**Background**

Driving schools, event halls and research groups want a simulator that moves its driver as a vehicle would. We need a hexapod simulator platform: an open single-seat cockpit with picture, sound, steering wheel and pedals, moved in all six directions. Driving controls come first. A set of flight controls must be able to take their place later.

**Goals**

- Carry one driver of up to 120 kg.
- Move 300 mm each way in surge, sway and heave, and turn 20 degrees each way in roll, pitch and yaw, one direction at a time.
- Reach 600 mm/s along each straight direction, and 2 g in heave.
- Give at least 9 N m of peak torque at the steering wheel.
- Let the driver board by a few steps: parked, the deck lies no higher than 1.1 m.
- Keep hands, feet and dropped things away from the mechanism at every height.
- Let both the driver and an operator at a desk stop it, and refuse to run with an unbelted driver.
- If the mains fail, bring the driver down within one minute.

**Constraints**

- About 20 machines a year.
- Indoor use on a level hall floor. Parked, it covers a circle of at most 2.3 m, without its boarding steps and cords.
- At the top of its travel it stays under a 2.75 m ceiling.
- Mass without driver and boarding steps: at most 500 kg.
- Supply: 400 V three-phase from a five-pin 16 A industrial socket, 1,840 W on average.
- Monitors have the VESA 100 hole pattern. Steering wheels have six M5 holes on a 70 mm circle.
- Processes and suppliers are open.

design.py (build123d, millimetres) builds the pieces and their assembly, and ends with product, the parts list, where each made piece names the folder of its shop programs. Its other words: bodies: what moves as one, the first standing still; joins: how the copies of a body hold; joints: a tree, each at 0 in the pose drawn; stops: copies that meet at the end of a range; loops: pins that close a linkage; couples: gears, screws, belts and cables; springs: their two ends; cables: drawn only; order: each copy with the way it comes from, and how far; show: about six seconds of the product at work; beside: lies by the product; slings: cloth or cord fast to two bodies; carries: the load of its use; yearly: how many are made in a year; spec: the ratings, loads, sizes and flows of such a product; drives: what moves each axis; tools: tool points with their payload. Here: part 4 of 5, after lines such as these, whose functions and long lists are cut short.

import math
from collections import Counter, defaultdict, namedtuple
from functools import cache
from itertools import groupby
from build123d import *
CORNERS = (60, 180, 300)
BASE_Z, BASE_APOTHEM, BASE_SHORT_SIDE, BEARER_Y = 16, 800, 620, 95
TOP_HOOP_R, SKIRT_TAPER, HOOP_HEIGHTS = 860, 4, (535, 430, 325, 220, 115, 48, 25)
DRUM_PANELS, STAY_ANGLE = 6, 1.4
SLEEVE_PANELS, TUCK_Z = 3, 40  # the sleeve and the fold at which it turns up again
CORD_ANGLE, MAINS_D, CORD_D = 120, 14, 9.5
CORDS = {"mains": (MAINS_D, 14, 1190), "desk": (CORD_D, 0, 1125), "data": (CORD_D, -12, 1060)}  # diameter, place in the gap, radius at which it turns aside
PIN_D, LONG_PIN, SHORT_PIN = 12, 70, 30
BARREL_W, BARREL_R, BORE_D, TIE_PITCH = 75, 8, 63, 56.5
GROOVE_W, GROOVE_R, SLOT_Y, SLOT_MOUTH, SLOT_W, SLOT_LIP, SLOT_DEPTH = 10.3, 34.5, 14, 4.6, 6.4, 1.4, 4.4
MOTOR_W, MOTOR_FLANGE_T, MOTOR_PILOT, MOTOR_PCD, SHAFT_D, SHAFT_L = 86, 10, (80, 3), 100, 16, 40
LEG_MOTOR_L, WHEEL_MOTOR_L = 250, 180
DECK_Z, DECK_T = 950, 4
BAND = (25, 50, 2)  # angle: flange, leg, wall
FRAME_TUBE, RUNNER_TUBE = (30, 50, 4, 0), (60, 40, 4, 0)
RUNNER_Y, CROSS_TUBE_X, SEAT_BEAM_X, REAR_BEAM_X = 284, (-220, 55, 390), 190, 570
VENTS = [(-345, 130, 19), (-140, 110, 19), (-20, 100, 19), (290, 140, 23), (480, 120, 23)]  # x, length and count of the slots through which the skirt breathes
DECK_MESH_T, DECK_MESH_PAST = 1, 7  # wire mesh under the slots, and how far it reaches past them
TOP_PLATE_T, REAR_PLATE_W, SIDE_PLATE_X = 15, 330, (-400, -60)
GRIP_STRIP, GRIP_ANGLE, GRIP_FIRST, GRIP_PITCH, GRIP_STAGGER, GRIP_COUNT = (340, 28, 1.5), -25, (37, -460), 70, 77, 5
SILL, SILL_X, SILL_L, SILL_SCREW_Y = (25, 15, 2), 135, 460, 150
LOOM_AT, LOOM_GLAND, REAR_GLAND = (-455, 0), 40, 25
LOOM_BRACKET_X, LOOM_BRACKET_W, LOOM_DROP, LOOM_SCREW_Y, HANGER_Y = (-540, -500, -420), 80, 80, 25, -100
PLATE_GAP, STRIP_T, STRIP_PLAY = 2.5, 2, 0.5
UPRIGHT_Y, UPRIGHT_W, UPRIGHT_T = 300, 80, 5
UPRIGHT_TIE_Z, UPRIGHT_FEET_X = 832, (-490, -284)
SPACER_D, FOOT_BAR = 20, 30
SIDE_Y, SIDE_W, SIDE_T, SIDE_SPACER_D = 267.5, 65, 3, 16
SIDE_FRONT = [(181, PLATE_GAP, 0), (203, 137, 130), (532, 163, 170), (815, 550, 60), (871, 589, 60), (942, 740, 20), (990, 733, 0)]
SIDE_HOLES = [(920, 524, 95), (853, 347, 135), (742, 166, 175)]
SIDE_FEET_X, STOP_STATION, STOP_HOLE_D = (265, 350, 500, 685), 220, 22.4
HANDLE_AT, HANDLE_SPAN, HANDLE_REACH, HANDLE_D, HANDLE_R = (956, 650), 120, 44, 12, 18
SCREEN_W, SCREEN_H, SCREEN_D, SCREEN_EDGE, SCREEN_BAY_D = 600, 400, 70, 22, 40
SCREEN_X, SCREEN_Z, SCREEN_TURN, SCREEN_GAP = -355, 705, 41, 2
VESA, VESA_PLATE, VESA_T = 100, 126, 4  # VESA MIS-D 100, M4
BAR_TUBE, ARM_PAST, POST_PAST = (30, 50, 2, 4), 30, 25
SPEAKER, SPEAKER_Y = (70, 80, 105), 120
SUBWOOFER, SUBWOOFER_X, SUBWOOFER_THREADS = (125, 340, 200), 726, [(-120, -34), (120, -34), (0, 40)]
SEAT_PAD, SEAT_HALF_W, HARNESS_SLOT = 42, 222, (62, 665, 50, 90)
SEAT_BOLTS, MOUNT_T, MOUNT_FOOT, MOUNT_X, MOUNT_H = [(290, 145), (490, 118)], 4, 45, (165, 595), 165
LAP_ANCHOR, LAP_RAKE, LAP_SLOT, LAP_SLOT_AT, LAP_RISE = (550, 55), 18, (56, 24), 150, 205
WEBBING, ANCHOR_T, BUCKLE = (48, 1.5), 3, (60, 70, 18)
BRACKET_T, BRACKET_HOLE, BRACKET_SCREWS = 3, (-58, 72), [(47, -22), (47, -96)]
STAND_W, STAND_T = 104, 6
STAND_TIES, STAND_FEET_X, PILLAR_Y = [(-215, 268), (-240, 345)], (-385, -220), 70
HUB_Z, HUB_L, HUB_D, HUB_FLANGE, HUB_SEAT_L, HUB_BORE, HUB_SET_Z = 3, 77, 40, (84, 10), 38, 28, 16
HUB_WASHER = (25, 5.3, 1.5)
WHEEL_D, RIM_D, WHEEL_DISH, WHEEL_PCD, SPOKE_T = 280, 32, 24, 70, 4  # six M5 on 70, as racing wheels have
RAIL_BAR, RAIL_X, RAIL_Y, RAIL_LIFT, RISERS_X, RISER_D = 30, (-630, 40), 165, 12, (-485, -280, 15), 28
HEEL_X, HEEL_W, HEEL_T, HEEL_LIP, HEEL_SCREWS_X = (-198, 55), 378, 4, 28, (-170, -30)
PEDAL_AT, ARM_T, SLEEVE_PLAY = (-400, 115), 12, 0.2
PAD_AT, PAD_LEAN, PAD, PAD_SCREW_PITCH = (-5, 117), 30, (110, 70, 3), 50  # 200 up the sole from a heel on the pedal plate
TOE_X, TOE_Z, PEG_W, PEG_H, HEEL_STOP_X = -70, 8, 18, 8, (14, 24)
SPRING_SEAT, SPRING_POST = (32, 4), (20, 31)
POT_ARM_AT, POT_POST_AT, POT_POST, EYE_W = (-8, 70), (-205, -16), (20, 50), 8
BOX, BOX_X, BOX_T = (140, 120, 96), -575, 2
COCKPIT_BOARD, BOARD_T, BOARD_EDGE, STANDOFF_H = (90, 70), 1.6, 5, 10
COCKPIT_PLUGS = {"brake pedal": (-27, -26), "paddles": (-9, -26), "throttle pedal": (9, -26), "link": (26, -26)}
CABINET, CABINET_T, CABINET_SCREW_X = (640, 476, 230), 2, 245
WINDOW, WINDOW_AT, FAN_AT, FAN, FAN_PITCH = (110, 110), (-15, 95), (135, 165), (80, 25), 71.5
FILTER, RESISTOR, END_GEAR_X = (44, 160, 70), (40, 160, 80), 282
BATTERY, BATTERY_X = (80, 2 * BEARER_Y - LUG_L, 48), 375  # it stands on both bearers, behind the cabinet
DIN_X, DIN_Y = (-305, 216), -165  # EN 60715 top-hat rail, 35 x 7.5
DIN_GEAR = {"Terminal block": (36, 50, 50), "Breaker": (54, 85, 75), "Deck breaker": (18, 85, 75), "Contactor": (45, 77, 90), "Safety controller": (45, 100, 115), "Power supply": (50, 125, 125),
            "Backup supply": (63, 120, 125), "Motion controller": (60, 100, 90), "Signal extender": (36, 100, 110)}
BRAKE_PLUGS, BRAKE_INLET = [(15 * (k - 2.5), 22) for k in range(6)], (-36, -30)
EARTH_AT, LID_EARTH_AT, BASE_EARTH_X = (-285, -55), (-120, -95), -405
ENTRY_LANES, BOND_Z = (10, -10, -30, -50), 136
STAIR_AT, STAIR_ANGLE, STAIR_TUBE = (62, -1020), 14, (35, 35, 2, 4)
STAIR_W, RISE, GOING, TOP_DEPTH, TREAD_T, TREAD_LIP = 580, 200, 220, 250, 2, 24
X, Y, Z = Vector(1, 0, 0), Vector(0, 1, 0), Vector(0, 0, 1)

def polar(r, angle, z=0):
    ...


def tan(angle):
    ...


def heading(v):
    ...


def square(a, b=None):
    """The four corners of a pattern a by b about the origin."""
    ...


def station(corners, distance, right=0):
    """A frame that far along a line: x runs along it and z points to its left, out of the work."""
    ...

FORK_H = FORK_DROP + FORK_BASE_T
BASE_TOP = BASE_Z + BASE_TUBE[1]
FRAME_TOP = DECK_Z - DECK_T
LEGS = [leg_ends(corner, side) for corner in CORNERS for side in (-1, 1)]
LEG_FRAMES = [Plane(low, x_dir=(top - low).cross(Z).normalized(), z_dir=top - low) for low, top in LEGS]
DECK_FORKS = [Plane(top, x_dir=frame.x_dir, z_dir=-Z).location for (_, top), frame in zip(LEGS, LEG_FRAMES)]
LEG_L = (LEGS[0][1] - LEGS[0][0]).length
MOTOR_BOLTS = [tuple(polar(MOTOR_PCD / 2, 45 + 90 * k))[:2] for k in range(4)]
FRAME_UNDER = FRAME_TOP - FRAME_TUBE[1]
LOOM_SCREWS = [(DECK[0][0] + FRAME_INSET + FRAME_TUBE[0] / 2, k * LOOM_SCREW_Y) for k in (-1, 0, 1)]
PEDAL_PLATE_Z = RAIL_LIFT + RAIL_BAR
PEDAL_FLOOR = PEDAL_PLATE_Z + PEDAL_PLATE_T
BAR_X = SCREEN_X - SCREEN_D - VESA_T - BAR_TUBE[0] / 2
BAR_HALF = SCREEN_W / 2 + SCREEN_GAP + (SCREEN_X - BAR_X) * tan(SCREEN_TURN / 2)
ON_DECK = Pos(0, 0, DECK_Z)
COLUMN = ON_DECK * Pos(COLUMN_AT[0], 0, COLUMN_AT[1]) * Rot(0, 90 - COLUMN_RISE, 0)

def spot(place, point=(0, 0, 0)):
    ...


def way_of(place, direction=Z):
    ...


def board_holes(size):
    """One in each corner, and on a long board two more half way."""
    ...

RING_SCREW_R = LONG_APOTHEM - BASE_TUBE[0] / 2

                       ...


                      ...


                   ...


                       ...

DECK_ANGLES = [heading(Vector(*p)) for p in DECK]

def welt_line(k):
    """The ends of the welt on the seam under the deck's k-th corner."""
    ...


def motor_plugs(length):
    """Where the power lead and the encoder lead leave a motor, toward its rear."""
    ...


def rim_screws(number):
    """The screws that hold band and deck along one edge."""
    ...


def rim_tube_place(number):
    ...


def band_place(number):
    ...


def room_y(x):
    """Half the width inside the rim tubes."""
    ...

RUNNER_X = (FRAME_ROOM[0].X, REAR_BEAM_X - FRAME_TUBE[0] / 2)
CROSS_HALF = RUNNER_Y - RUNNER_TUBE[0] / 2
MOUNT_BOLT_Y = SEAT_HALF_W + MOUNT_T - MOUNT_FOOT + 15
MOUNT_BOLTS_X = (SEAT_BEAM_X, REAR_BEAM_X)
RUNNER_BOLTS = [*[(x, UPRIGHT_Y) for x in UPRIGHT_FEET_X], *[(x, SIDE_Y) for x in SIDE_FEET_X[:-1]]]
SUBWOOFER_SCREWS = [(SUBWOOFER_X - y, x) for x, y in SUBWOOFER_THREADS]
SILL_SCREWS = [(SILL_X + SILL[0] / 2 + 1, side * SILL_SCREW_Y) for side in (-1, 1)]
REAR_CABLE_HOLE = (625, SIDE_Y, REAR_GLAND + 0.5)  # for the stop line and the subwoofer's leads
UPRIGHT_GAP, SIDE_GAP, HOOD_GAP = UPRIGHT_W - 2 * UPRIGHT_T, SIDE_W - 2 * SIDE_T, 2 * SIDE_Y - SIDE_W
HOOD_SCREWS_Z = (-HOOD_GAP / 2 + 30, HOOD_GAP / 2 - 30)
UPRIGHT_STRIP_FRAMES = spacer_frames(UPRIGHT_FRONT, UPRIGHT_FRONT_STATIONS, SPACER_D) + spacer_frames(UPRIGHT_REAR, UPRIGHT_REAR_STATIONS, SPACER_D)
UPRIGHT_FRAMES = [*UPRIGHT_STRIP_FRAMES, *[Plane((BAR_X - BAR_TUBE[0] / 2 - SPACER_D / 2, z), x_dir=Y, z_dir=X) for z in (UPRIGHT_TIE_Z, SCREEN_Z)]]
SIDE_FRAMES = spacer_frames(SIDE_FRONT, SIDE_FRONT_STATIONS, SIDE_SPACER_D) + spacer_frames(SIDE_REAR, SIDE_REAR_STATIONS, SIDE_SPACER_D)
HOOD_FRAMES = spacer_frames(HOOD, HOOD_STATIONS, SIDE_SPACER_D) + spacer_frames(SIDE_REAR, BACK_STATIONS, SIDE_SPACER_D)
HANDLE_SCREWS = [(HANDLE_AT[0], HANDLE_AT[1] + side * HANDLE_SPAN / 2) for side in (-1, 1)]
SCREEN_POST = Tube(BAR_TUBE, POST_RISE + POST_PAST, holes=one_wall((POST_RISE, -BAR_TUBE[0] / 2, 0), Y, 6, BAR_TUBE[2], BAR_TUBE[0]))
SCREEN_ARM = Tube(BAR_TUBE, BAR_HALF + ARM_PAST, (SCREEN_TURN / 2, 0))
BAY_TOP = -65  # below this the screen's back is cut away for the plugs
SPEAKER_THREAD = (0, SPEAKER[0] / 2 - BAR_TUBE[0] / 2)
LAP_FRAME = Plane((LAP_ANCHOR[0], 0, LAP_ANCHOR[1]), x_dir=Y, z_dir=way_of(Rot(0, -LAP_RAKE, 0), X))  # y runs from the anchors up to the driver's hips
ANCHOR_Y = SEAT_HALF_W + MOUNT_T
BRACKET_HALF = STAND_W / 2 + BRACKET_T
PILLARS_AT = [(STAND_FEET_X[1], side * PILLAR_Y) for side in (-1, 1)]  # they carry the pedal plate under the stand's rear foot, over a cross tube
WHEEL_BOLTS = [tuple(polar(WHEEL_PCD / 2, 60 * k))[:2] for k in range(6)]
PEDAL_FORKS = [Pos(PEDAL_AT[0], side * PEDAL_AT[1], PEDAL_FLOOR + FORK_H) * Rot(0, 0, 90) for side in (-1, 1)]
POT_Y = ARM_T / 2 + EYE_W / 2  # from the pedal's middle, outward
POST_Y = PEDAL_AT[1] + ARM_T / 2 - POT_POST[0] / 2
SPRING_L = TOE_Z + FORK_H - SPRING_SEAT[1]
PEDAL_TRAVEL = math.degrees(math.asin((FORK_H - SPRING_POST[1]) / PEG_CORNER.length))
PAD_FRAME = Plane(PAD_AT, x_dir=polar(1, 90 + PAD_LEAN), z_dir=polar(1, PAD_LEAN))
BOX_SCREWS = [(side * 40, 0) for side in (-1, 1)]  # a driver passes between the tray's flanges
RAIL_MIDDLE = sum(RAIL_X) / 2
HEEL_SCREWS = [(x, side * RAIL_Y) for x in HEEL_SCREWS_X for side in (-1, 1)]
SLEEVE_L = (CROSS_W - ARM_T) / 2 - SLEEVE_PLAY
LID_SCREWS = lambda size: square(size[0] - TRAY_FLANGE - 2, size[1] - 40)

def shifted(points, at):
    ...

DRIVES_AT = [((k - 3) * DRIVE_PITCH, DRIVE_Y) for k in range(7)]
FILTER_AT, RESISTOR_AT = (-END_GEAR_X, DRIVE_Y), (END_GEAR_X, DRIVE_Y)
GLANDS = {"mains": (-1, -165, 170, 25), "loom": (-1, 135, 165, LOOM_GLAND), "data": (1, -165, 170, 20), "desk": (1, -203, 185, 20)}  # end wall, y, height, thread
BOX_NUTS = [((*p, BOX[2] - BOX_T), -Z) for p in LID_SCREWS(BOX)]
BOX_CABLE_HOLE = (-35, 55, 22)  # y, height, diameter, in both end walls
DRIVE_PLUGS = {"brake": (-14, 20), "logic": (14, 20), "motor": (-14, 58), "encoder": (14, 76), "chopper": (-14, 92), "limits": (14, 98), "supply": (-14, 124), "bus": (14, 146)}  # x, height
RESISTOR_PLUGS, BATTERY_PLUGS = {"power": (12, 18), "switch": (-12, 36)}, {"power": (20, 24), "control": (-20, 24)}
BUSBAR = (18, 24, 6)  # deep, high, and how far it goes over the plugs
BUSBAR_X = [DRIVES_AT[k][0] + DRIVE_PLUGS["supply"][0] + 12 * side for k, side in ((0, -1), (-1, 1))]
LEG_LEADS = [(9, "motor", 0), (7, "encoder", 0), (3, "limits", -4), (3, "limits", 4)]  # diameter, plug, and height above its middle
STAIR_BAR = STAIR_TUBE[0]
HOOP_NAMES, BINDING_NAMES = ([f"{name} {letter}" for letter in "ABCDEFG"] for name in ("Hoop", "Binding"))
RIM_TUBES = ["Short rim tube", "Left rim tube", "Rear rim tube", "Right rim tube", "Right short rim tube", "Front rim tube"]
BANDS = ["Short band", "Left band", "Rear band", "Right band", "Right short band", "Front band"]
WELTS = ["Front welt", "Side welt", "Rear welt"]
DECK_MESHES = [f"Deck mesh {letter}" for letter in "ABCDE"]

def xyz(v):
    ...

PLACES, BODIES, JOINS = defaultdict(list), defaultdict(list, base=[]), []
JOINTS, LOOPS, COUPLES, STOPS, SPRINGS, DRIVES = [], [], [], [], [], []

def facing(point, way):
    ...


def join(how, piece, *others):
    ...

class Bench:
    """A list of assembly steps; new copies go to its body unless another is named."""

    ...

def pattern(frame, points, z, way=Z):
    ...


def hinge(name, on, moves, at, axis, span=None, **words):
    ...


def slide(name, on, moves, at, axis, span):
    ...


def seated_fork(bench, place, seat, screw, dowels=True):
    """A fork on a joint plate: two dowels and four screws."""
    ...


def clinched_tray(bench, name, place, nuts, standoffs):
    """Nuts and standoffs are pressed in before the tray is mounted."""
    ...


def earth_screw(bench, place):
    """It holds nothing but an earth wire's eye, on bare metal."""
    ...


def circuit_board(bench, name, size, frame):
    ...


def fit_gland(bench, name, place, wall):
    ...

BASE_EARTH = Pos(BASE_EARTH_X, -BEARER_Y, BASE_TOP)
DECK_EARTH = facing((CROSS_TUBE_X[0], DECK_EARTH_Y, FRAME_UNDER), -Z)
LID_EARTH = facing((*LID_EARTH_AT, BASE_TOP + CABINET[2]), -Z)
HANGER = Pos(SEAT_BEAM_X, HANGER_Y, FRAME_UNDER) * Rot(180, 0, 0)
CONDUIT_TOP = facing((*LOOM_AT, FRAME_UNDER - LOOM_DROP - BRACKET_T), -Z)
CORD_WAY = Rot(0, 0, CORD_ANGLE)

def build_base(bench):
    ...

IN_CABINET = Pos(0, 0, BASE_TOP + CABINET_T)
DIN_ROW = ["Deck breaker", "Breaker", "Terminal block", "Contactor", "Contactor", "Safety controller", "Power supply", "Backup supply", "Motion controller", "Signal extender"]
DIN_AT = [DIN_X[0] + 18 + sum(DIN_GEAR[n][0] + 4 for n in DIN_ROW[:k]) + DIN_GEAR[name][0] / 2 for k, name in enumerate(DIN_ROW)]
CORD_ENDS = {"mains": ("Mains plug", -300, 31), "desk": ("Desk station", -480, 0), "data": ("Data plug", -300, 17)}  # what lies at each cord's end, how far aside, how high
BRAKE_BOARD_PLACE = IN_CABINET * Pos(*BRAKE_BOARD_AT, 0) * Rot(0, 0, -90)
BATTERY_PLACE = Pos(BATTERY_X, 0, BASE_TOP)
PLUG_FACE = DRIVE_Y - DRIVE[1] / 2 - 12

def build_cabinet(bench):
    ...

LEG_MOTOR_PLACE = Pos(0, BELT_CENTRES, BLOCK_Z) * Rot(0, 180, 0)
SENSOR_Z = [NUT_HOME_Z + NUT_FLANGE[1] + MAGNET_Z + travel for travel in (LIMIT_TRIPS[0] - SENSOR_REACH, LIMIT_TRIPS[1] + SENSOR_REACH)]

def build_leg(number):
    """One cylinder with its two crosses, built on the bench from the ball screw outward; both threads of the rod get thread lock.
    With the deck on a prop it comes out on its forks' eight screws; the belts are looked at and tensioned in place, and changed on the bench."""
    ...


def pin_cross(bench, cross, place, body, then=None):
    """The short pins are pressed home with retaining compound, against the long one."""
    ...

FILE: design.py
def build_skirt(floor, rings):
    """Sewn on the table; each hoop is fed through its binding and closed."""
    bench = Bench("base", "skirt")
    round_about = lambda name, count, start=0: [bench.put(name, Rot(0, 0, start + 360 * k / count), in_place="wound") for k in range(count)]
    sleeve, vent, cuff = (round_about(name, SLEEVE_PANELS) for name in ("Sleeve panel", "Vent panel", "Cuff panel"))
    drum, stays = round_about("Drum panel", DRUM_PANELS, 30 + STAY_ANGLE / 2), round_about("Skirt stay", DRUM_PANELS, 30 - STAY_ANGLE / 2)
    zipper = bench.put("Skirt zip", Pos(), body="deck", in_place="wound")
    upper = bench.put("Upper skirt", Pos(), Z, 450, "deck")
    for k, name in enumerate(WELTS + WELTS[::-1]):
        low, top = welt_line(k)
        join("sew", upper, bench.put(name, facing(low, top - low), polar(1, DECK_ANGLES[k]), 20, "deck"))
    join("sew", zipper, upper, *sleeve)
    for k in range(SLEEVE_PANELS):
        join("sew", cuff[k], cuff[k - 1], vent[k], *drum[2 * k:2 * k + 2])
        join("sew", vent[k], vent[k - 1], sleeve[k])
        join("sew", sleeve[k], sleeve[k - 1])
    for k, stay in enumerate(stays):
        join("sew", stay, drum[k - 1], drum[k])
    for k, z in enumerate(HOOP_HEIGHTS):
        body, cloth = ("base", drum) if k else ("deck", [upper])
        tape = bench.put(BINDING_NAMES[k], Pos(0, 0, z), body=body, in_place="wound")
        bench.put(HOOP_NAMES[k], Pos(0, 0, z), body=body, along=tape)
        join("sew", tape, *cloth)
    aprons = [bench.put("Apron", Rot(0, 0, corner + 60) * Pos(0, 0, BASE_Z), -Z, 30) for corner in CORNERS]
    for k, apron in enumerate(aprons):
        join("sew", apron, *drum[2 * k:2 * k + 2])
    floor.mount(bench, Z, 950)
    trim = floor.put("Edge trim", CORD_WAY, in_place="wound")
    for floor_ring, apron in zip(rings, aprons):
        join("glue", apron, floor_ring)
        join("clamp", trim, floor_ring)
    return upper

def build_moving_frame(bench):
    """The seams that lie under the deck are chamfered before welding and dressed flush."""
    rim = [bench.put(name, rim_tube_place(k).location) for k, name in enumerate(RIM_TUBES)]
    for k in range(6):
        join("weld", rim[k], rim[k - 1])
    across = lambda x, half: Plane((x, half, FRAME_TOP - FRAME_TUBE[1] / 2), x_dir=-Y, z_dir=Z).location
    rear = bench.put("Rear beam", Plane((REAR_BEAM_X, -room_y(REAR_BEAM_X), FRAME_TOP - FRAME_TUBE[1] / 2), x_dir=Y, z_dir=Z).location)
    join("weld", rear, rim[1], rim[3])
    runners = [bench.put(name, Pos(RUNNER_X[0], side * RUNNER_Y, FRAME_TOP - RUNNER_TUBE[1] / 2)) for side, name in ((-1, "Left runner"), (1, "Right runner"))]
    crossing = [*bench.put_all("Cross tube", [across(x, CROSS_HALF) for x in CROSS_TUBE_X]), bench.put("Seat beam", across(SEAT_BEAM_X, CROSS_HALF))]
    for runner in runners:
        join("weld", runner, rim[5], rear, *crossing)
    rear_plate = bench.put("Rear joint plate", Pos(0, 0, FRAME_TOP - TOP_PLATE_T))
    left_plate, right_plate = bench.put_all("Side joint plate", [Pos(0, 0, FRAME_TOP) * Rot(180, 0, 0), Pos(0, 0, FRAME_TOP - TOP_PLATE_T)])
    join("weld", rear_plate, rear, rim[2])
    join("weld", left_plate, runners[0], rim[0], rim[1])
    join("weld", right_plate, runners[1], rim[3], rim[4])
    for place, seat in zip(DECK_FORKS, (rear_plate, right_plate, right_plate, left_plate, left_plate, rear_plate)):
        seated_fork(bench, place, seat, "Fork screw")
    deck = bench.put("Deck", Pos(0, 0, FRAME_TOP))
    earth_screw(bench, DECK_EARTH)
    join("glue", deck, *bench.put_all("Grip strip", [ON_DECK * Rot(0, 0, GRIP_ANGLE) * Pos(GRIP_FIRST[0] + k * GRIP_STAGGER, GRIP_FIRST[1] + k * GRIP_PITCH, 0) for k in range(GRIP_COUNT)]))
    join("glue", deck, *[bench.put(name, Pos(x, 0, FRAME_TOP - DECK_MESH_T), -Z) for name, (x, *_) in zip(DECK_MESHES, VENTS)])
    fit_gland(bench, "Loom gland", facing((*LOOM_AT, FRAME_TOP), -Z), DECK_T)
    fit_gland(bench, "Rear gland", facing((*REAR_CABLE_HOLE[:2], FRAME_TOP), -Z), DECK_T)
    holder = Bench("deck", "loom bracket")
    holder.put("Loom bracket", Pos(0, 0, FRAME_UNDER))
    fit_gland(holder, "Conduit gland", CONDUIT_TOP, BRACKET_T)
    bench.mount(holder, -Z)
    bench.screws("Panel screw", pattern(Pos(), LOOM_SCREWS, FRAME_UNDER - BRACKET_T, -Z))
    bench.screws("Hanger eye", [HANGER])
    bench.put("Seat sill", ON_DECK * Plane((SILL_X, SILL_L / 2, 0), x_dir=-Y, z_dir=Z).location)
    bench.screws("Cabinet screw", pattern(ON_DECK, SILL_SCREWS, SILL[2]))
    return rim


def standing(y):
    """The frame of a plate that stands on the deck: its z points to -y."""
    return ON_DECK * Pos(0, y, 0) * Rot(90, 0, 0)


def spacer_places(frame, frames):
    return [frame * Pos(f.origin) * Rot(0, 0, heading(f.x_dir)) for f in frames]


def strip_screws(bench, name, frame, frames, d, across=(0,)):
    for f in frames:
        bench.screws(name, [frame * facing(f.origin + f.z_dir * (d / 2 + STRIP_T) + Z * z, f.z_dir) for z in across])


def ends_of(frames, feet_x=(), floor=0):
    return [(f.origin.X, f.origin.Y) for f in frames] + [(x, floor + FOOT_BAR / 2) for x in feet_x]


def build_upright(side):
    bench, frame, half = Bench("deck", f"upright {side:+}"), standing(side * UPRIGHT_Y), UPRIGHT_GAP / 2
    ends = ends_of(UPRIGHT_FRAMES, UPRIGHT_FEET_X)
    bench.put("Upright plate", frame * Pos(0, 0, -half - UPRIGHT_T))
    bench.put_all("Upright spacer", spacer_places(frame, UPRIGHT_FRAMES), -Y)
    bench.put_all("Upright foot", [frame * Pos(x, FOOT_BAR / 2, 0) for x in UPRIGHT_FEET_X], -Y)
    bench.screws("Plate screw", pattern(frame, ends, -half - UPRIGHT_T, -Z))
    bench.put("Upright front strip", frame, -Y)
    bench.put("Upright rear strip", frame, -Y)
    strip_screws(bench, "Plate screw", frame, UPRIGHT_STRIP_FRAMES, SPACER_D)
    bench.put("Upright plate", frame * Pos(0, 0, half), -Y)
    bench.screws("Plate screw", pattern(frame, ends, half + UPRIGHT_T))
    return bench


STOP_PLACE = standing(SIDE_Y) * station(SIDE_FRONT, STOP_STATION).location


def build_seat_surround():
    bench, middle = Bench("deck", "seat surround"), standing(0)
    plate_at = lambda y: standing(y + SIDE_T / 2)
    bench.put_all("Hood spacer", spacer_places(middle, HOOD_FRAMES))
    for side in (-1, 1):
        bench.put("Inner side plate", plate_at(side * (HOOD_GAP + SIDE_T) / 2), Y * side)
        bench.screws("Panel screw", pattern(middle, ends_of(HOOD_FRAMES), -side * (HOOD_GAP / 2 + SIDE_T), Z * -side))
    for side, front in ((-1, "Left side strip"), (1, "Right side strip")):
        frame, ends = standing(side * SIDE_Y), ends_of(SIDE_FRAMES, SIDE_FEET_X)
        bench.put_all("Side spacer", spacer_places(frame, SIDE_FRAMES), Y * side)
        bench.put_all("Side foot", [frame * Pos(x, FOOT_BAR / 2, 0) for x in SIDE_FEET_X], Y * side)
        bench.screws("Panel screw", pattern(frame, ends, side * SIDE_W / 2, Z * side))
        bench.put(front, frame, Y * side)
        bench.put("Side rear strip", frame, Y * side)
        strip_screws(bench, "Panel screw", frame, SIDE_FRAMES, SIDE_SPACER_D)
        if side > 0:
            bench.put("Stop button", STOP_PLACE, way_of(STOP_PLACE), 50)
            bench.put("Stop button nut", STOP_PLACE * facing((0, 0, -STRIP_T), -Z), -way_of(STOP_PLACE), 46)
        face = side * (SIDE_Y + SIDE_W / 2)
        bench.put_all("Handle sleeve", [frame * Pos(*p, 0) for p in HANDLE_SCREWS], Y * side)
        bench.put("Outer side plate", plate_at(face - side * SIDE_T / 2), Y * side)
        bench.screws("Panel screw", pattern(frame, ends, -side * SIDE_W / 2, Z * -side))
        bench.put("Grab handle", ON_DECK * Plane((HANDLE_AT[0], face, HANDLE_AT[1]), x_dir=Z, z_dir=X * -side).location, Y * side)
        bench.screws("Handle screw", pattern(frame, HANDLE_SCREWS, side * SIDE_W / 2, Z * side))
    bench.put("Hood", middle, Vector(-1, 0, 2).normalized())
    bench.put("Back panel", middle, X)
    strip_screws(bench, "Panel screw", middle, HOOD_FRAMES, SIDE_SPACER_D, HOOD_SCREWS_Z)
    return bench


WHEEL_MOTOR_PLACE = COLUMN * Rot(0, 0, 90)
BOX_PLACE = ON_DECK * Pos(BOX_X, 0, PEDAL_FLOOR) * Rot(0, 0, 90)


def potentiometer_ends(side):
    frame = standing(side * (PEDAL_AT[1] + POT_Y)) * Pos(PEDAL_AT[0], PEDAL_FLOOR + FORK_H, 0)
    return spot(frame, POT_POST_AT), spot(frame, POT_ARM_AT)


def build_pedal(bench, side, name, floor):
    frame = standing(side * PEDAL_AT[1]) * Pos(PEDAL_AT[0], PEDAL_FLOOR + FORK_H, 0)
    fork = seated_fork(bench, ON_DECK * PEDAL_FORKS[side > 0], floor, "Short fork screw", dowels=False)
    seat_at, post_at = (PEDAL_AT[0] + TOE_X, side * PEDAL_AT[1]), (PEDAL_AT[0] + POT_POST_AT[0], side * POST_Y)
    seat = bench.put("Spring seat", ON_DECK * Pos(*seat_at, PEDAL_FLOOR))
    bench.put("Sensor post", ON_DECK * Pos(*post_at, PEDAL_FLOOR + POT_POST[1] / 2))
    bench.screws("Foot screw", pattern(ON_DECK, (seat_at, post_at), PEDAL_PLATE_Z, -Z))
    spring_foot = spot(ON_DECK, (*seat_at, PEDAL_FLOOR + SPRING_SEAT[1]))
    spring = bench.put("Pedal spring", Pos(spring_foot))
    arm = bench.put("Pedal arm", frame * Pos(0, 0, -ARM_T / 2), body=name)
    bench.put_all("Pedal sleeve", [frame * Pos(0, 0, z) for z in (ARM_T / 2, -ARM_T / 2 - SLEEVE_L)], body=name)
    join("press", arm, bench.put("Long pin", frame * Pos(0, 0, -LONG_PIN / 2), Y * side, LONG_PIN + 5, name))
    pad = frame * PAD_FRAME.location
    bench.put("Pedal pad", pad, way_of(pad), 20, name)
    bench.screws("Wheel screw", pattern(pad, [(end * PAD_SCREW_PITCH / 2, 0) for end in (-1, 1)], PAD[2]), name)
    fixed, moving = potentiometer_ends(side)
    along = (moving - fixed).normalized()
    eye = lambda point, way: Plane(point, x_dir=Y.cross(way), z_dir=way).location
    bench.unit([("Potentiometer", eye(fixed, along), f"{name} sensor"), ("Potentiometer rod", eye(moving, -along), f"{name} sensor rod")], Y * side, 30)
    for point, body in ((fixed, "deck"), (moving, name)):
        bench.screws("Shoulder screw", [facing(point - Y * side * EYE_W / 2, Y * side)], body)
    travel = round(PEDAL_TRAVEL, 2)
    hinge(name, "deck", name, spot(frame), -Y, [0, travel])
    hinge(f"{name} sensor", "deck", f"{name} sensor", fixed, -Y, [-10, 10])
    slide(f"{name} sensor rod", f"{name} sensor", f"{name} sensor rod", (fixed + moving) / 2, along, [-35, 15])
    LOOPS.append({"between": [f"{name} sensor rod", name], "at": xyz(moving), "axis": [0, 1, 0]})
    STOPS.extend({"joint": name, "at": angle, "between": [arm, other]} for angle, other in ((0, fork), (travel, seat)))
    SPRINGS.append({"copy": spring, "from": ["deck", xyz(spring_foot)], "to": [name, xyz(spring_foot + Z * SPRING_L)]})


def build_controls():
    """Pedals, steering and the cockpit box on the pedal plate."""
    bench, middle = Bench("deck", "controls"), standing(0)
    floor = bench.put("Pedal plate", ON_DECK * Pos(0, 0, PEDAL_PLATE_Z))
    stand = Bench("deck", "steering stand")
    stand.put_all("Stand foot", [middle * Pos(x, PEDAL_FLOOR + FOOT_BAR / 2, 0) for x in STAND_FEET_X])
    stand.put_all("Stand spacer", [middle * Pos(*p, 0) for p in STAND_TIES])
    for side in (-1, 1):
        stand.put("Stand plate", standing(side * (STAND_W - STAND_T) / 2 + STAND_T / 2), Y * side)
        stand.screws("Plate screw", pattern(middle, STAND_TIES, -side * STAND_W / 2, Z * -side))
        stand.screws("Foot screw", pattern(middle, ends_of((), STAND_FEET_X, PEDAL_FLOOR), -side * STAND_W / 2, Z * -side))
    column, axis = Bench("deck", "steering column"), way_of(COLUMN)
    column.put("Wheel bracket", COLUMN)
    case, shaft = column.unit([("Wheel motor", WHEEL_MOTOR_PLACE, "deck"), ("Wheel motor shaft", COLUMN, "wheel")], -axis, 180)
    column.screws("Flange screw", pattern(COLUMN, MOTOR_BOLTS, -MOTOR_FLANGE_T, -Z))
    column.screws("Motor nut", pattern(COLUMN, MOTOR_BOLTS, BRACKET_T))
    column.put("Wheel hub", COLUMN * Pos(0, 0, HUB_Z), axis, 40, "wheel")
    column.put("Hub washer", COLUMN * Pos(0, 0, HUB_Z + HUB_SEAT_L), axis, HUB_L, "wheel")
    column.put("End screw, thread lock", COLUMN * Pos(0, 0, HUB_Z + HUB_SEAT_L + HUB_WASHER[2]), axis, HUB_L, "wheel")
    column.screws("Hub screw", [COLUMN * facing((HUB_D / 2, 0, HUB_Z + HUB_SET_Z), X)], "wheel")
    column.put("Steering wheel", COLUMN * Pos(0, 0, HUB_Z + HUB_L), axis, 40, "wheel")
    column.screws("Wheel screw", pattern(COLUMN, WHEEL_BOLTS, HUB_Z + HUB_L + SPOKE_T), "wheel")
    stand.mount(column, -way_of(COLUMN, X), 150)
    for side in (-1, 1):
        stand.screws("Short plate screw", [COLUMN * facing((x, side * BRACKET_HALF, z), Y * side) for x, z in BRACKET_SCREWS])
    bench.mount(stand)
    bench.screws("Foot screw", pattern(ON_DECK, [(x, 0) for x in STAND_FEET_X], PEDAL_PLATE_Z, -Z))
    bench.put_all("Stand pillar", pattern(ON_DECK, PILLARS_AT, PEDAL_PLATE_Z / 2), -Z, 30)
    bench.screws("Foot screw", pattern(ON_DECK, PILLARS_AT, PEDAL_FLOOR))
    hinge("steering", "deck", "wheel", spot(COLUMN), axis, [-270, 270])
    DRIVES.append({"joint": "steering", "by": [case, shaft], "rated": 3.5, "peak": 10.5, "speed": 1000})
    tray = clinched_tray(bench, "Box tray", BOX_PLACE, BOX_NUTS, board_holes(COCKPIT_BOARD))
    bench.screws("Cabinet screw", pattern(BOX_PLACE, BOX_SCREWS, BOX_T))
    for end in (-1, 1):
        join("snap", tray, bench.put("Box grommet", BOX_PLACE * facing((end * (BOX[0] / 2 - BOX_T), *BOX_CABLE_HOLE[:2]), X * end), Y * end, 12))
    circuit_board(bench, "Cockpit board", COCKPIT_BOARD, BOX_PLACE * Pos(0, 0, BOX_T))
    bench.put("Box lid", BOX_PLACE, Z, 110)
    bench.screws("Cabinet screw", pattern(BOX_PLACE, LID_SCREWS(BOX), BOX[2] + BOX_T))
    build_pedal(bench, -1, "brake pedal", floor)
    build_pedal(bench, 1, "throttle pedal", floor)
    return bench


def screen_turn(side):
    """The frame of a screen's front; the outer ones swing about the middle one's edges."""
    half = side * (SCREEN_W / 2 + SCREEN_GAP)
    return ON_DECK * Pos(SCREEN_X, half, SCREEN_Z) * Rot(0, 0, -side * SCREEN_TURN) * Pos(0, half, 0)


SCREEN_PLACES = [screen_turn(side) * Plane((-SCREEN_D, 0, 0), x_dir=-Y, z_dir=-X).location for side in (-1, 0, 1)]
SPEAKER_PLACES = [ON_DECK * Pos(BAR_X - SPEAKER_THREAD[1], side * SPEAKER_Y, SCREEN_Z + BAR_TUBE[1] / 2) * Rot(0, 0, -90) for side in (-1, 1)]


def build_screens(bench):
    bar_bench, height = Bench("deck", "screen bar"), DECK_Z + SCREEN_Z
    tubes = [bar_bench.put("Screen bar", Plane((BAR_X, BAR_HALF, height), x_dir=-Y, z_dir=Z).location)]
    arms = [Plane((BAR_X, side * BAR_HALF, height), x_dir=way_of(screen_turn(side), Y * side), z_dir=Z * -side).location for side in (-1, 1)]
    left, right = bar_bench.put_all("Screen arm", arms)
    join("weld", tubes[0], left, right)
    for screen_plate, carrier in zip(bar_bench.put_all("Screen plate", SCREEN_PLACES), (left, tubes[0], right)):
        join("weld", screen_plate, carrier)
    stands = [Plane((BAR_X, side * UPRIGHT_Y, height + BAR_TUBE[1] / 2), x_dir=Z, z_dir=Y).location for side in (-1, 1)]
    posts = bar_bench.put_all("Screen post", stands)
    join("weld", tubes[0], *posts)
    for open_tube, place, sizes in zip((left, right, *posts), arms + stands, (SCREEN_ARM, SCREEN_ARM, SCREEN_POST, SCREEN_POST)):
        join("press", open_tube, bar_bench.put("Tube plug", place * Plane((sizes.length, 0, 0), x_dir=Y, z_dir=X).location, way_of(place, X), 20))
    bench.mount(bar_bench, X, 150)
    bench.put_all("Plate screw", [ON_DECK * facing((BAR_X - BAR_TUBE[0] / 2 + BAR_TUBE[2], side * UPRIGHT_Y, z), X) for side in (-1, 1) for z in (SCREEN_Z, UPRIGHT_TIE_Z)], X, 200)
    bench.put_all("Speaker", SPEAKER_PLACES, Z, 50)
    bench.put_all("Short plate screw", [facing((BAR_X, side * SPEAKER_Y, height + BAR_TUBE[1] / 2 - BAR_TUBE[2]), -Z) for side in (-1, 1)], -Z, 70)
    for k in (1, 0, 2):
        bench.put("Screen", SCREEN_PLACES[k], -way_of(SCREEN_PLACES[k]), 150)
        bench.screws("Panel screw", pattern(SCREEN_PLACES[k], square(VESA), VESA_T))


def build_platform():
    """The moving frame with all that rides on it, built on a stand."""
    bench = Bench("deck", "platform")
    rim = build_moving_frame(bench)
    both = lambda xs, y: [(x, side * y) for x in xs for side in (-1, 1)]
    for side, name in ((-1, "Left seat mount"), (1, "Right seat mount")):
        bench.put(name, ON_DECK * Pos(0, side * SEAT_HALF_W, 0))
    bench.put_all("Frame screw", pattern(Pos(), both(MOUNT_BOLTS_X, MOUNT_BOLT_Y), FRAME_TOP - FRAME_TUBE[2], -Z), -Z, 80)
    bench.put_all("Bolt nut", pattern(ON_DECK, both(MOUNT_BOLTS_X, MOUNT_BOLT_Y), MOUNT_T), Z, 25)
    bench.put("Subwoofer", ON_DECK * Pos(SUBWOOFER_X, 0, 0) * Rot(0, 0, 90), Z, 250)
    bench.screws("Plate screw", pattern(Pos(), SUBWOOFER_SCREWS, FRAME_TOP, -Z))
    bench.put("Seat", ON_DECK, Z, 250)
    for side in (-1, 1):
        bench.screws("Foot screw", [ON_DECK * facing((x, side * (SEAT_HALF_W + MOUNT_T), z), Y * side) for x, z in SEAT_BOLTS])
    bench.put("Lap belt", ON_DECK * LAP_FRAME.location, in_place="threaded")
    for side in (-1, 1):
        anchor = ON_DECK * facing((LAP_ANCHOR[0], side * ANCHOR_Y, LAP_ANCHOR[1]), Y * side)
        bench.screws("Foot screw", [anchor * Pos(0, 0, ANCHOR_T)])
        bench.screws("Bolt nut", [anchor * facing((0, 0, -MOUNT_T), -Z)])
    bench.mount(build_seat_surround(), Z, 10, then=X * 900)
    for side in (-1, 1):
        bench.mount(build_upright(side))
    bench.put_all("Frame screw", pattern(Pos(), [(x, side * y) for x, y in RUNNER_BOLTS for side in (-1, 1)], FRAME_TOP - RUNNER_TUBE[2], -Z), -Z, 80)
    bench.screws("Foot screw", pattern(Pos(), both(SIDE_FEET_X[-1:], SIDE_Y), FRAME_TOP, -Z))
    bench.put_all("Riser", pattern(ON_DECK, both(RISERS_X, RAIL_Y), RAIL_LIFT / 2), Z, 30)
    bench.put_all("Pedal rail", [ON_DECK * Plane((RAIL_MIDDLE, side * RAIL_Y, RAIL_LIFT + RAIL_BAR / 2), x_dir=Y, z_dir=X).location for side in (-1, 1)], Z, 60)
    bench.screws("Rail screw", pattern(Pos(), both(RISERS_X, RAIL_Y), FRAME_TOP, -Z))
    bench.put("Heel plate", ON_DECK * Pos(0, 0, PEDAL_PLATE_Z), Z, 60)
    bench.screws("Plate screw", pattern(ON_DECK, HEEL_SCREWS, PEDAL_PLATE_Z + HEEL_T))
    bench.mount(build_controls(), Z, 1000)
    bench.screws("Foot screw", pattern(ON_DECK, both(RISERS_X[:2], RAIL_Y), PEDAL_FLOOR))
    build_screens(bench)
    return bench, rim


STAIR = Pos(*STAIR_AT, 0) * Rot(0, 0, STAIR_ANGLE)


def build_stair():
    """Welded in a jig."""
    bench, half = Bench("base", "stair"), STAIR_BAR / 2
    fronts = [-TOP_DEPTH - k * GOING for k in range(3)]
    levels = [(3 - k) * RISE + STAIR_BAR for k in range(3)]
    lying = lambda name, start, way: bench.put(name, STAIR * Plane(start, x_dir=way, z_dir=X if way != X else Z).location, Z if way == X else way_of(STAIR, X if start[0] > half else -X))
    posts, rails = [], []
    for x in (half, STAIR_W - half):
        rear = lying("Rear post", (x, -half, 0), Z)
        floor = lying("Floor rail", (x, -STAIR_BAR, half), -Y)
        upper, middle, front = (lying("Step post", (x, y + half, z - RISE - STAIR_BAR), Z) for y, z in zip(fronts, levels))
        join("weld", floor, rear, front)
        level_rails = [lying(name, (x, y, z - half), -Y) for name, y, z in zip(("Top rail", "Step rail", "Step rail"), (-STAIR_BAR, *fronts), levels)]
        for rail, behind, ahead in zip(level_rails, (rear, upper, middle), (upper, middle, front)):
            join("weld", rail, behind, ahead)
        posts.append((rear, upper, middle, front))
        rails.append(level_rails)
    rung = lambda y, z, ends: (name := lying("Stair rung", (STAIR_BAR, y, z), X), join("weld", name, *ends))[0]
    rung(-half, half, [p[0] for p in posts])
    rung(fronts[2] + half, half, [p[3] for p in posts])
    for k, (y, z) in enumerate(zip(fronts, levels)):
        behind = rung((0, *fronts)[k] - half, z - half, [r[k] for r in rails] if k else [p[0] for p in posts])
        ahead = rung(y + half, z - half, [p[k + 1] for p in posts])
        between = rung(((0, *fronts)[k] + y) / 2, z - half, [r[k] for r in rails])
        join("weld", bench.put("Tread" if k else "Top tread", STAIR * Pos(0, y, z)), behind, between, ahead)
    return bench


def build():
    floor = Bench("base")
    rings = build_base(floor)
    build_cabinet(floor)
    top_crosses = []
    for number, frame in enumerate(LEG_FRAMES, 1):
        leg, (low, top) = build_leg(number)
        floor.mount(leg, Z, 200)
        pin_cross(floor, low, frame.location, f"lower cross {number}", frame.x_dir.cross(Z) * 200)
        top_crosses.append(top)
    upper_skirt = build_skirt(floor, rings)
    platform, rim = build_platform()
    floor.mount(platform, Z, 300)
    for number, (frame, cross) in enumerate(zip(LEG_FRAMES, top_crosses), 1):
        pin_cross(floor, cross, frame.location * Pos(0, 0, LEG_L), f"upper cross {number}")
    join("glue", upper_skirt, *rim)  # self-adhesive hook-and-loop tape, under the edge bands
    for k, name in enumerate(BANDS):
        floor.put(name, band_place(k).location, -band_place(k).y_dir, 2 * BAND[0], "deck")
    for k in (0, 1, 3, 4, 5):
        floor.screws("Panel screw", pattern(ON_DECK, [(p.X, p.Y) for p in rim_screws(k)], BAND[2]), "deck", then=band_place(k).y_dir * -500)
    for p in rim_screws(2):  # reached through the seat sides' lowest holes
        floor.put("Panel screw", ON_DECK * Pos(p.X, p.Y, BAND[2]), Z, SIDE_HOLES[-1][1], "deck", then=Y * math.copysign(2 * SIDE_Y, p.Y))
    floor.mount(build_stair(), way_of(STAIR, -Y), 300)
    return floor.steps


ORDER = build()


# ---------------------------------------------------------------- Cables

CABLES = []
BLACK_LEAD, MOTOR_LEAD, ENCODER_LEAD, EARTH_LEAD, LOW_VOLT_LEAD = "black rubber", "orange plastic", "green plastic", "#b5c42a plastic", "blue plastic"
BEND = 3.6  # diameters
FLEX_R, PLUG_TAIL = 70, 10  # a motor's leads leave their plugs straight and turn on 7.5 diameters or more
REAR_BOW_X, REAR_BOW_R = 750, 120  # the rear legs stand nearest the cabinet: their leads take up their slack over the rear beam


def lay(d, finish, *stretches):
    """A cable along (body, corner, corner, ...) stretches."""
    corners = [(body, *(p if isinstance(p, list) else (Vector(p), None))) for body, *points in stretches for p in points]
    ways = [(b[1] - a[1]).normalized() for a, b in zip(corners, corners[1:])]
    through = []
    for (body, point, given), before, after in zip(corners, [ways[0], *ways], [*ways, ways[-1]]):
        back = 0 if given else BEND * d * tan(before.get_angle(after) / 2)
        through += [(body, point - before * back, before), (body, point + after * back, after)] if back > 0.01 else [(body, point, given or after)]
    CABLES.append({"d": d, "finish": finish, "through": [[body, xyz(point), xyz(way)] for body, point, way in through]})


def bow(corner, before, after, r):
    """Both ends of a wide bend between two directions."""
    back = r * tan(before.get_angle(after) / 2)
    return [[corner - before * back, before], [corner + after * back, after]]


def inside(x, y, z):
    return spot(IN_CABINET, (x, y, z))


def aboard(x, y, height):
    return Vector(x, y, DECK_Z + height)


def socket(drive, name, lane, dz=0):
    """From a lane of the cabinet's aisle into one of a drive's plugs."""
    x, z = DRIVES_AT[drive][0] + DRIVE_PLUGS[name][0], DRIVE_PLUGS[name][1] + dz
    return [inside(x, lane, z), inside(x, PLUG_FACE, z)]


def terminal(k, side, dx, height):
    """From that height down onto a shoulder of the k-th device on the rail; side 1 is toward the aisle."""
    _, l, h = DIN_GEAR[DIN_ROW[k]]
    return [inside(DIN_AT[k] + dx, DIN_Y + side * 0.375 * l, z) for z in (height, h - 15)]


def on_board(place, at, height):
    return [spot(place, (*at, z)) for z in (height, STANDOFF_H + BOARD_T)]


def link(d, finish, start, *rest):
    lay(d, finish, ("base", *start[::-1], *rest))


DECK_BREAKER, BREAKER, TERMINALS, CONTACTOR_1, CONTACTOR_2, SAFETY, SUPPLY, BACKUP, CONTROLLER, EXTENDER = range(len(DIN_ROW))
LEG_DRIVES, WHEEL_DRIVE = (6, 0, 1, 2, 3, 5), 4
LANES = [ENTRY_LANES[k] for k in (0, 0, 1, 2, 3, 1)]
CORE_D = 3.6  # a single core of 2.5 mm2


def wire_leg(k):
    """Four leads hang from the leg, two from its motor and two from its limit sensors, and lie loose in a wide bow, which gives as the leg leans; the cabinet's entry grips them."""
    frame, body, lane = LEG_FRAMES[k], f"cylinder {k + 1}", LANES[k]
    side = 1 if k < 3 else -1
    plugs = [spot(LEG_MOTOR_PLACE, p) for p in motor_plugs(LEG_MOTOR_L)]
    starts = [[plug, *bow(plug + frame.z_dir * (PLUG_TAIL + FLEX_R), frame.z_dir, frame.y_dir, FLEX_R)] for plug in map(frame.from_local_coords, plugs)]
    turn_z = plugs[0].Z + PLUG_TAIL + FLEX_R
    for z, way, x in zip(SENSOR_Z, (1, -1), (50, 56)):
        tip = Vector(BARREL_W / 2 + 2, SLOT_Y, z + way * 15)
        along_barrel = map(frame.from_local_coords, (tip, tip + Z * way * 15, (x, SLOT_Y, turn_z - way * 40), (x, SLOT_Y, turn_z)))
        starts.append([*along_barrel, [frame.from_local_coords((x, plugs[0].Y + FLEX_R, turn_z)), frame.y_dir]])
    for start, finish, (d, name, dz) in zip(starts, (MOTOR_LEAD, ENCODER_LEAD, BLACK_LEAD, BLACK_LEAD), LEG_LEADS):
        hangs, way_in = start[-1][0], socket(LEG_DRIVES[k], name, lane, dz)
        z, x = way_in[0].Z, -CABINET[0] / 2 - (60 if k in (1, 4) else 210)
        if k in (0, 5):
            run = bow(Vector(REAR_BOW_X, lane, z), Y * -side, -X, REAR_BOW_R)
        elif k in (1, 4):
            run = [[Vector(hangs.X - 150, hangs.Y, z), -X], (x, hangs.Y, z), (x, lane, z)]
        else:
            run = [[Vector(x, hangs.Y - side * 130, z), Y * -side], *bow(Vector(x, lane, z), Y * -side, X, FLEX_R)]
        lay(d, finish, (body, *start), ("base", *run, *way_in))
    x, z = DRIVES_AT[LEG_DRIVES[k]][0] + DRIVE_PLUGS["brake"][0], DRIVE_PLUGS["brake"][1]
    channel = sorted(LEG_DRIVES).index(LEG_DRIVES[k])
    aisle, height = -70 - 5 * channel, 42 + 5 * channel
    plug = on_board(BRAKE_BOARD_PLACE, BRAKE_PLUGS[channel], height)
    link(4, LOW_VOLT_LEAD, socket(LEG_DRIVES[k], "brake", aisle), inside(x + 25, aisle, z), inside(plug[0].X - 25, aisle, height), inside(plug[0].X, aisle, height), *plug)


def floor_cord(name, *to):
    """From its plug under the apron, over the beam through the clamp and over the bearers, up the cabinet's end and in through a gland."""
    (end, y, z, _), (d, v, far), (_, aside, high) = GLANDS[name], CORDS[name], CORD_ENDS[name]
    low, over, high = d / 2 + 0.1, BASE_TOP + d / 2 + 0.1, high or 25
    x, pass_y = end * (CABINET[0] / 2 + 115 + abs(v)), CABINET[1] / 2 + 60 - v
    way = [spot(CORD_WAY, p) for p in ((far, aside, high), (far, aside + 40, high), (far, aside + 160, low), (far, v, low), (RING_SCREW_R + 150, v, low), (RING_SCREW_R + 65, v, over))]
    turn = way[-1] + polar((pass_y - way[-1].Y) / math.sin(math.radians(CORD_ANGLE)), CORD_ANGLE)
    if end < 0:
        way += [spot(CORD_WAY, (RING_SCREW_R - 110, v, over)), Vector(x, pass_y, over)]
    else:
        way += [spot(CORD_WAY, (RING_SCREW_R - 65, v, over)), spot(CORD_WAY, (RING_SCREW_R - 150, v, low)), Vector(turn.X, pass_y, low), Vector(x, pass_y, low),
                Vector(x, BEARER_Y + 130, low), Vector(x, BEARER_Y + 45, over)]
    lay(d, BLACK_LEAD, ("base", *way, (x, y, over), (x, y, BASE_TOP + z), inside(to[0].X, y, z - CABINET_T), *to))


def wire_resistor(over):
    """The last drive's chopper switches it, and its thermal switch reports to the safety controller."""
    (x, z), (switch_x, switch_z) = shifted(RESISTOR_PLUGS.values(), (RESISTOR_AT[0], 0))
    chopper, safety = socket(len(DRIVES_AT) - 1, "chopper", 24), terminal(SAFETY, 1, -12, over)
    link(7, BLACK_LEAD, chopper, *[inside(*p) for p in ((chopper[0].X + 25, 24, over), (x, 24, over), (x, 24, z), (x, PLUG_FACE, z))])
    link(3, LOW_VOLT_LEAD, safety, *[inside(*p) for p in ((safety[0].X, -62, over), (safety[0].X, -62, switch_z), (switch_x, -62, switch_z), (switch_x, PLUG_FACE, switch_z))])

def wire_battery(over):
    """Its power lead comes from the busbar's DC link and its control lead from the safety controller; both leave by the rear cable entry."""
    busbar = [inside(BUSBAR_X[1] - 10, PLUG_FACE + BUSBAR[2] - BUSBAR[0], over)]
    for source, finish, lane, (d, way, dz), (dx, height) in zip((busbar, terminal(SAFETY, 1, 6, over)), (BLACK_LEAD, LOW_VOLT_LEAD), ENTRY_LANES[2:], LEG_LEADS[1::2], BATTERY_PLUGS.values()):
        z, plug = DRIVE_PLUGS[way][1] + dz, spot(BATTERY_PLACE, (dx, -BATTERY[1] / 2 - 12, height))
        along = [inside(x, lane, h) for x, h in ((source[0].X, over), (BUSBAR_X[1] + 35, over), (END_GEAR_X, z), (plug.X, z))]
        link(d, finish, source, *along, inside(plug.X, plug.Y - 30, z), plug - Y * 30, plug)


def wire_cabinet():
    for name, k, shoulder in (("mains", TERMINALS, 0), ("data", EXTENDER, 0), ("desk", SAFETY, 15)):
        floor_cord(name, inside(DIN_AT[k], GLANDS[name][1], DIN_GEAR[DIN_ROW[k]][2] - shoulder))
    link(4, EARTH_LEAD, terminal(TERMINALS, 1, -12, 55), *[inside(x, EARTH_AT[1] - 35, 55) for x in (DIN_AT[TERMINALS] - 12, EARTH_AT[0])], inside(*EARTH_AT, 25), inside(*EARTH_AT, 3))
    link(4, EARTH_LEAD, terminal(TERMINALS, 1, -4, BOND_Z), *[inside(x, ENTRY_LANES[-1], BOND_Z) for x in (DIN_AT[TERMINALS] - 4, BASE_EARTH_X)],
         inside(BASE_EARTH_X, -BEARER_Y, BOND_Z), spot(BASE_EARTH, Z * 3))
    link(4, EARTH_LEAD, terminal(TERMINALS, 1, 12, 190), inside(*LID_EARTH_AT, 190), spot(LID_EARTH, Z * 3))
    busbar_z = DRIVE_PLUGS["supply"][1]
    for phase in (-1, 0, 1):
        for left, right in ((BREAKER, TERMINALS), (CONTACTOR_1, CONTACTOR_2)):
            link(CORE_D, BLACK_LEAD, terminal(left, -1, -10 * phase, 102 + 5 * phase), *terminal(right, -1, 10 * phase, 102 + 5 * phase))
        for k, x, z in ((BREAKER, FILTER_AT[0] - 12 + 5 * phase, 120), (CONTACTOR_1, FILTER_AT[0] + 12 + 5 * phase, 126)):
            link(CORE_D, BLACK_LEAD, terminal(k, 1, 10 * phase, z), inside(x, -40, z), inside(x, 24, z), inside(x, 24, 50), inside(x, PLUG_FACE, 50))
        link(CORE_D, BLACK_LEAD, terminal(CONTACTOR_2, 1, 10 * phase, busbar_z), inside(DIN_AT[CONTACTOR_2] + 10 * phase, PLUG_FACE + BUSBAR[2] - BUSBAR[0], busbar_z))
    link(4, EARTH_LEAD, terminal(TERMINALS, 1, -16, busbar_z - 8), inside(DIN_AT[TERMINALS] - 16, PLUG_FACE + BUSBAR[2] - BUSBAR[0], busbar_z - 8))
    for d, finish, side, height, (a, da), (b, db) in (
            (CORE_D, BLACK_LEAD, -1, 114, (BREAKER, 16), (DECK_BREAKER, 4)), (CORE_D, LOW_VOLT_LEAD, -1, 120, (TERMINALS, 15), (DECK_BREAKER, -4)), (8, BLACK_LEAD, -1, 150, (BREAKER, 22), (SUPPLY, -10)),
            (5, LOW_VOLT_LEAD, -1, 135, (SUPPLY, 10), (BACKUP, -8)), (5, LOW_VOLT_LEAD, 1, 135, (BACKUP, -20), (SAFETY, 18)),
            (3, LOW_VOLT_LEAD, 1, 130, (BACKUP, 22), (CONTROLLER, -20)), (3, LOW_VOLT_LEAD, 1, 136, (BACKUP, 14), (EXTENDER, -14)),
            (3, LOW_VOLT_LEAD, -1, 125, (SAFETY, -9), (CONTACTOR_2, 16)), (3, LOW_VOLT_LEAD, -1, 132, (SAFETY, -16), (CONTACTOR_1, 17)),
            (4, ENCODER_LEAD, 1, 146, (SAFETY, 11), (CONTROLLER, -10)), (4, ENCODER_LEAD, -1, 125, (CONTROLLER, 0), (EXTENDER, -8))):
        link(d, finish, terminal(a, side, da, height), *terminal(b, side, db, height))
    link(4, ENCODER_LEAD, terminal(CONTROLLER, 1, 0, DRIVE_PLUGS["bus"][1] - 4), *socket(0, "bus", -10, -4))
    link(4, LOW_VOLT_LEAD, terminal(SAFETY, 1, -16, 125), *[inside(DIN_AT[SAFETY] - 16, -62, z) for z in (125, DRIVE_PLUGS["logic"][1] - 4)], *socket(0, "logic", 0, -4))
    for k in range(len(DRIVES_AT) - 1):
        for finish, name in ((ENCODER_LEAD, "bus"), (LOW_VOLT_LEAD, "logic")):
            link(4, finish, socket(k, name, 24, (4, -4)[k % 2]), *socket(k + 1, name, 24, (4, -4)[k % 2]))
    wire_resistor(busbar_z)
    wire_battery(busbar_z)
    link(5, LOW_VOLT_LEAD, terminal(SAFETY, -1, 14, 160), *on_board(BRAKE_BOARD_PLACE, BRAKE_INLET, 160))
    for dx, dz, finish in ((-2, 17, "red plastic"), (2, 23, LOW_VOLT_LEAD)):
        fan = inside(CABINET[0] / 2 - CABINET_T - FAN[1] / 2, FAN_AT[0] - FAN[0] / 2, FAN_AT[1] + dz)
        link(2, finish, terminal(SUPPLY, 1, dx, FAN_AT[1] + dz), fan - Y * 150, fan)


LOOM_R, LOOM_BEND, LOOM_PLACES, CONDUIT_D = 9.5, 90, 11, 28.5
LOOM_START = Vector(-CABINET[0] / 2 + 15, GLANDS["loom"][1], BASE_TOP + GLANDS["loom"][2])
LOOM = [LOOM_START, Vector(-445, LOOM_START.Y, LOOM_START.Z), Vector(-445, LOOM_START.Y, 420), Vector(-100, 260, 440), Vector(200, 160, 490),
        Vector(200, -180, 550), Vector(-150, -260, 610), Vector(*LOOM_AT, 690), Vector(*LOOM_AT, DECK_Z + 10)]


def loom(place):
    """One core's way through the loom, which hangs in a slack coil of corrugated conduit above the cabinet: its stretch on the base and its stretch on the deck."""
    aside = Vector(0, *tuple(polar(LOOM_R, 360 / LOOM_PLACES * place))[:2]) if place else Vector()
    ways = [(b - a).normalized() for a, b in zip(LOOM, LOOM[1:])]
    line = [[LOOM[0] + aside, ways[0]]]
    for corner, before, after in zip(LOOM[1:], ways, ways[1:]):
        back = LOOM_BEND * tan(before.get_angle(after) / 2)
        line.append([corner - before * back + aside, before])
        aside = aside.rotate(Axis((0, 0, 0), before.cross(after)), before.get_angle(after))
        line.append([corner + after * back + aside, after])
    return line[:9], [*line[9:], [LOOM[-1] + aside, Z]]


def through_loom(place, d, finish, source, onward, under_deck=False):
    """From a source in the cabinet; onward gives the rest of the way from where the core leaves the loom."""
    fixed, moving = loom(place)
    start, moving = fixed[0][0], moving[:-1] if under_deck else moving
    lane, x = source[0].Y if source[0].Y > -100 else -28 - 6.5 * place, -268 + start.Y - LOOM_START.Y
    over = [Vector(source[0].X, y, start.Z) for y in dict.fromkeys((source[0].Y, lane))]
    across = [*over, (x, lane, start.Z)] if abs(source[0].X - x) > 2 * BEND * d else over[:1]
    lay(d, finish, ("base", *source[::-1][:None if len(over) == 1 else 1], *across, (x, start.Y, start.Z), *fixed), ("deck", *moving, *onward(moving[-1][0])))


def screen_socket(k, x):
    return [spot(SCREEN_PLACES[k], (x, y, z)) for y, z in ((BAY_TOP - 45, 45), (BAY_TOP - 45, -15), (BAY_TOP, -15))]


def up_the_upright(start, side, k, x, aside):
    """Over the pedal plate ahead of the pedals, up inside an upright, tied clear of its edges, and out to a screen."""
    y, low = side * (UPRIGHT_Y + aside), 100 + aside
    way = [Vector(start.X, start.Y, DECK_Z + low), aboard(-502, side * 60, low), aboard(-502, side * 150, low), aboard(-478, y, low), aboard(-400, y, 270), aboard(-425, y, 417), aboard(-505, y, 600 + aside)]
    socket_way = screen_socket(k, x)
    return [*way, aboard(-505, socket_way[0].Y if k == 1 else side * 385, 600 + aside), *socket_way[k == 1:]]


def into_box(name, side, dx):
    grommet = spot(BOX_PLACE, (side * (BOX[0] / 2 + 8), *BOX_CABLE_HOLE[:2])) + X * dx
    return [[grommet, Y * -side], [grommet - Y * side * 16, Y * -side], *on_board(BOX_PLACE * Pos(0, 0, BOX_T), COCKPIT_PLUGS[name], BOX_CABLE_HOLE[1] - BOX_T)]


def to_the_rear(start, dx, dy):
    x, y = REAR_CABLE_HOLE[0] + dx, REAR_CABLE_HOLE[1] + dy
    return [Vector(start.X, start.Y, 878), Vector(-300, 230 + dy, 878), Vector(x, y, 878), aboard(x, y, 60 if dx < 0 else 150 + 3 * dy)]


def wire_deck():
    for place, d, finish, name, lane, plug in zip((0, 1), (8, 6), (MOTOR_LEAD, ENCODER_LEAD), ("motor", "encoder"), (-8, -22), motor_plugs(WHEEL_MOTOR_L)):
        end = spot(WHEEL_MOTOR_PLACE, plug)
        through_loom(place, d, finish, socket(WHEEL_DRIVE, name, lane), lambda p: [Vector(p.X, p.Y, DECK_Z + 125), aboard(-345, end.Y, 230), end - way_of(COLUMN) * (plug.Z + 265), end])
    for place, side, k, x, aside in ((2, -1, 0, -200, 0), (3, 1, 1, -200, -8), (5, 1, 2, 200, 8)):
        through_loom(place, 4, BLACK_LEAD, terminal(EXTENDER, 1, 5 * k - 8, 0), lambda p: up_the_upright(p, side, k, x, aside))
    through_loom(4, 6, BLACK_LEAD, terminal(DECK_BREAKER, 1, -4, 0), lambda p: up_the_upright(p, 1, 1, -150, 0))
    through_loom(6, 4, BLACK_LEAD, terminal(EXTENDER, 1, 8, 0), lambda p: [Vector(p.X, p.Y, DECK_Z + 70), aboard(-502, 70, 75), aboard(-505, 100, 88), aboard(-536, 100, 105), *into_box("link", 1, 4)])
    for place, d, source, dy in ((7, 6, terminal(DECK_BREAKER, 1, 4, 0), 3.5), (8, 3, terminal(EXTENDER, 1, 14, 0), -3.5)):
        through_loom(place, d, BLACK_LEAD, source, lambda p: [*to_the_rear(p, 2, dy), *[aboard(SUBWOOFER_X, y, 150 + 3 * dy) for y in (SIDE_Y + dy, SUBWOOFER[1] / 2)]], True)
    through_loom(9, 4, "yellow plastic", terminal(SAFETY, 1, 0, 0), lambda p: [*to_the_rear(p, -4, 0), spot(STOP_PLACE, (0, 0, -80)), spot(STOP_PLACE, (0, 0, -45))], True)
    through_loom(10, 4, EARTH_LEAD, terminal(TERMINALS, 1, 4, 0), lambda p: [Vector(p.X, p.Y, 850), spot(DECK_EARTH, Z * 46), spot(DECK_EARTH, Z * 3)], True)
    anchor = [spot(ON_DECK * LAP_FRAME.location, (ANCHOR_Y + 2, 28, z)) for z in (75, WEBBING[0] / 2 + 2)]
    through_loom(11, 3, "yellow plastic", terminal(SAFETY, 1, -8, 0), lambda p: [*to_the_rear(p, -2, -4.5), aboard(700, SIDE_Y - 4.5, 115), aboard(700, 210, 115), *anchor], True)
    fixed, moving = loom(0)
    lay(CONDUIT_D, "black plastic", ("base", [LOOM_START - X * 39, -X], *fixed[1:]), ("deck", *moving[:-1], [spot(CONDUIT_TOP, Z * 24), Z]))
    sag = LOOM[4] + (LOOM[5] - LOOM[4]) * ((HANGER_Y - LOOM[4].Y) / (LOOM[5] - LOOM[4]).Y)
    lay(6, "white rubber", ("deck", spot(HANGER, Z * 21), sag + Z * CONDUIT_D / 2))  # a shock cord keeps the coil off cabinet and legs
    for side in (-1, 1):
        lay(6, BLACK_LEAD, ("deck", *screen_socket(1, -side * 175)[:0:-1], aboard(-530, side * 175, 595), aboard(-530, side * 410, 595), *screen_socket(1 + side, side * 170)))
        lay(3, BLACK_LEAD, ("deck", *screen_socket(1, -side * SPEAKER_Y)[:0:-1], *[aboard(BAR_X - 40, side * SPEAKER_Y, h) for h in (595, SCREEN_Z + BAR_TUBE[1] / 2)]))
        name, (fixed, moving) = ("brake pedal", "throttle pedal")[side > 0], potentiometer_ends(side)
        lay(3, BLACK_LEAD, (f"{name} sensor", [fixed + (moving - fixed).normalized() * 50 - Y * side * 9, Y * -side]), ("deck", *into_box(name, side, -4)))
    on_column = lambda point, way: [spot(COLUMN, point), way_of(COLUMN, way)]
    coil = [on_column(polar(32, 180 + 90 * k, 62 - 2.7 * k), polar(1, 270 + 90 * k)) for k in range(16)]
    lay(3, BLACK_LEAD, ("wheel", on_column((-12, 56, HUB_Z + HUB_L - 18), -X), *coil[:8]),
        ("deck", *coil[8:], spot(COLUMN, (-78, 32, 20)), spot(COLUMN, (-78, 32, -230)), aboard(-345, 32, 230), aboard(-490, 0, 110), aboard(-500, -100, 95), aboard(-536, -100, 105), *into_box("paddles", -1, 4)))


for number in range(len(LEGS)):
    wire_leg(number)
wire_cabinet()
wire_deck()


# ---------------------------------------------------------------- The whole

if __name__ == "__main__":
    assembly = Compound(children=[
        *[place * piece for piece in [make_short_beam()] for place in PLACES["Short beam"]],  # Short beam
        *[place * piece for piece in [make_long_beam()] for place in PLACES["Long beam"]],  # Long beam
        *[place * piece for piece in [make_bearer()] for place in PLACES["Bearer"]],  # Bearer
        *[place * piece for piece in [make_base_plate()] for place in PLACES["Base plate"]],  # Base plate
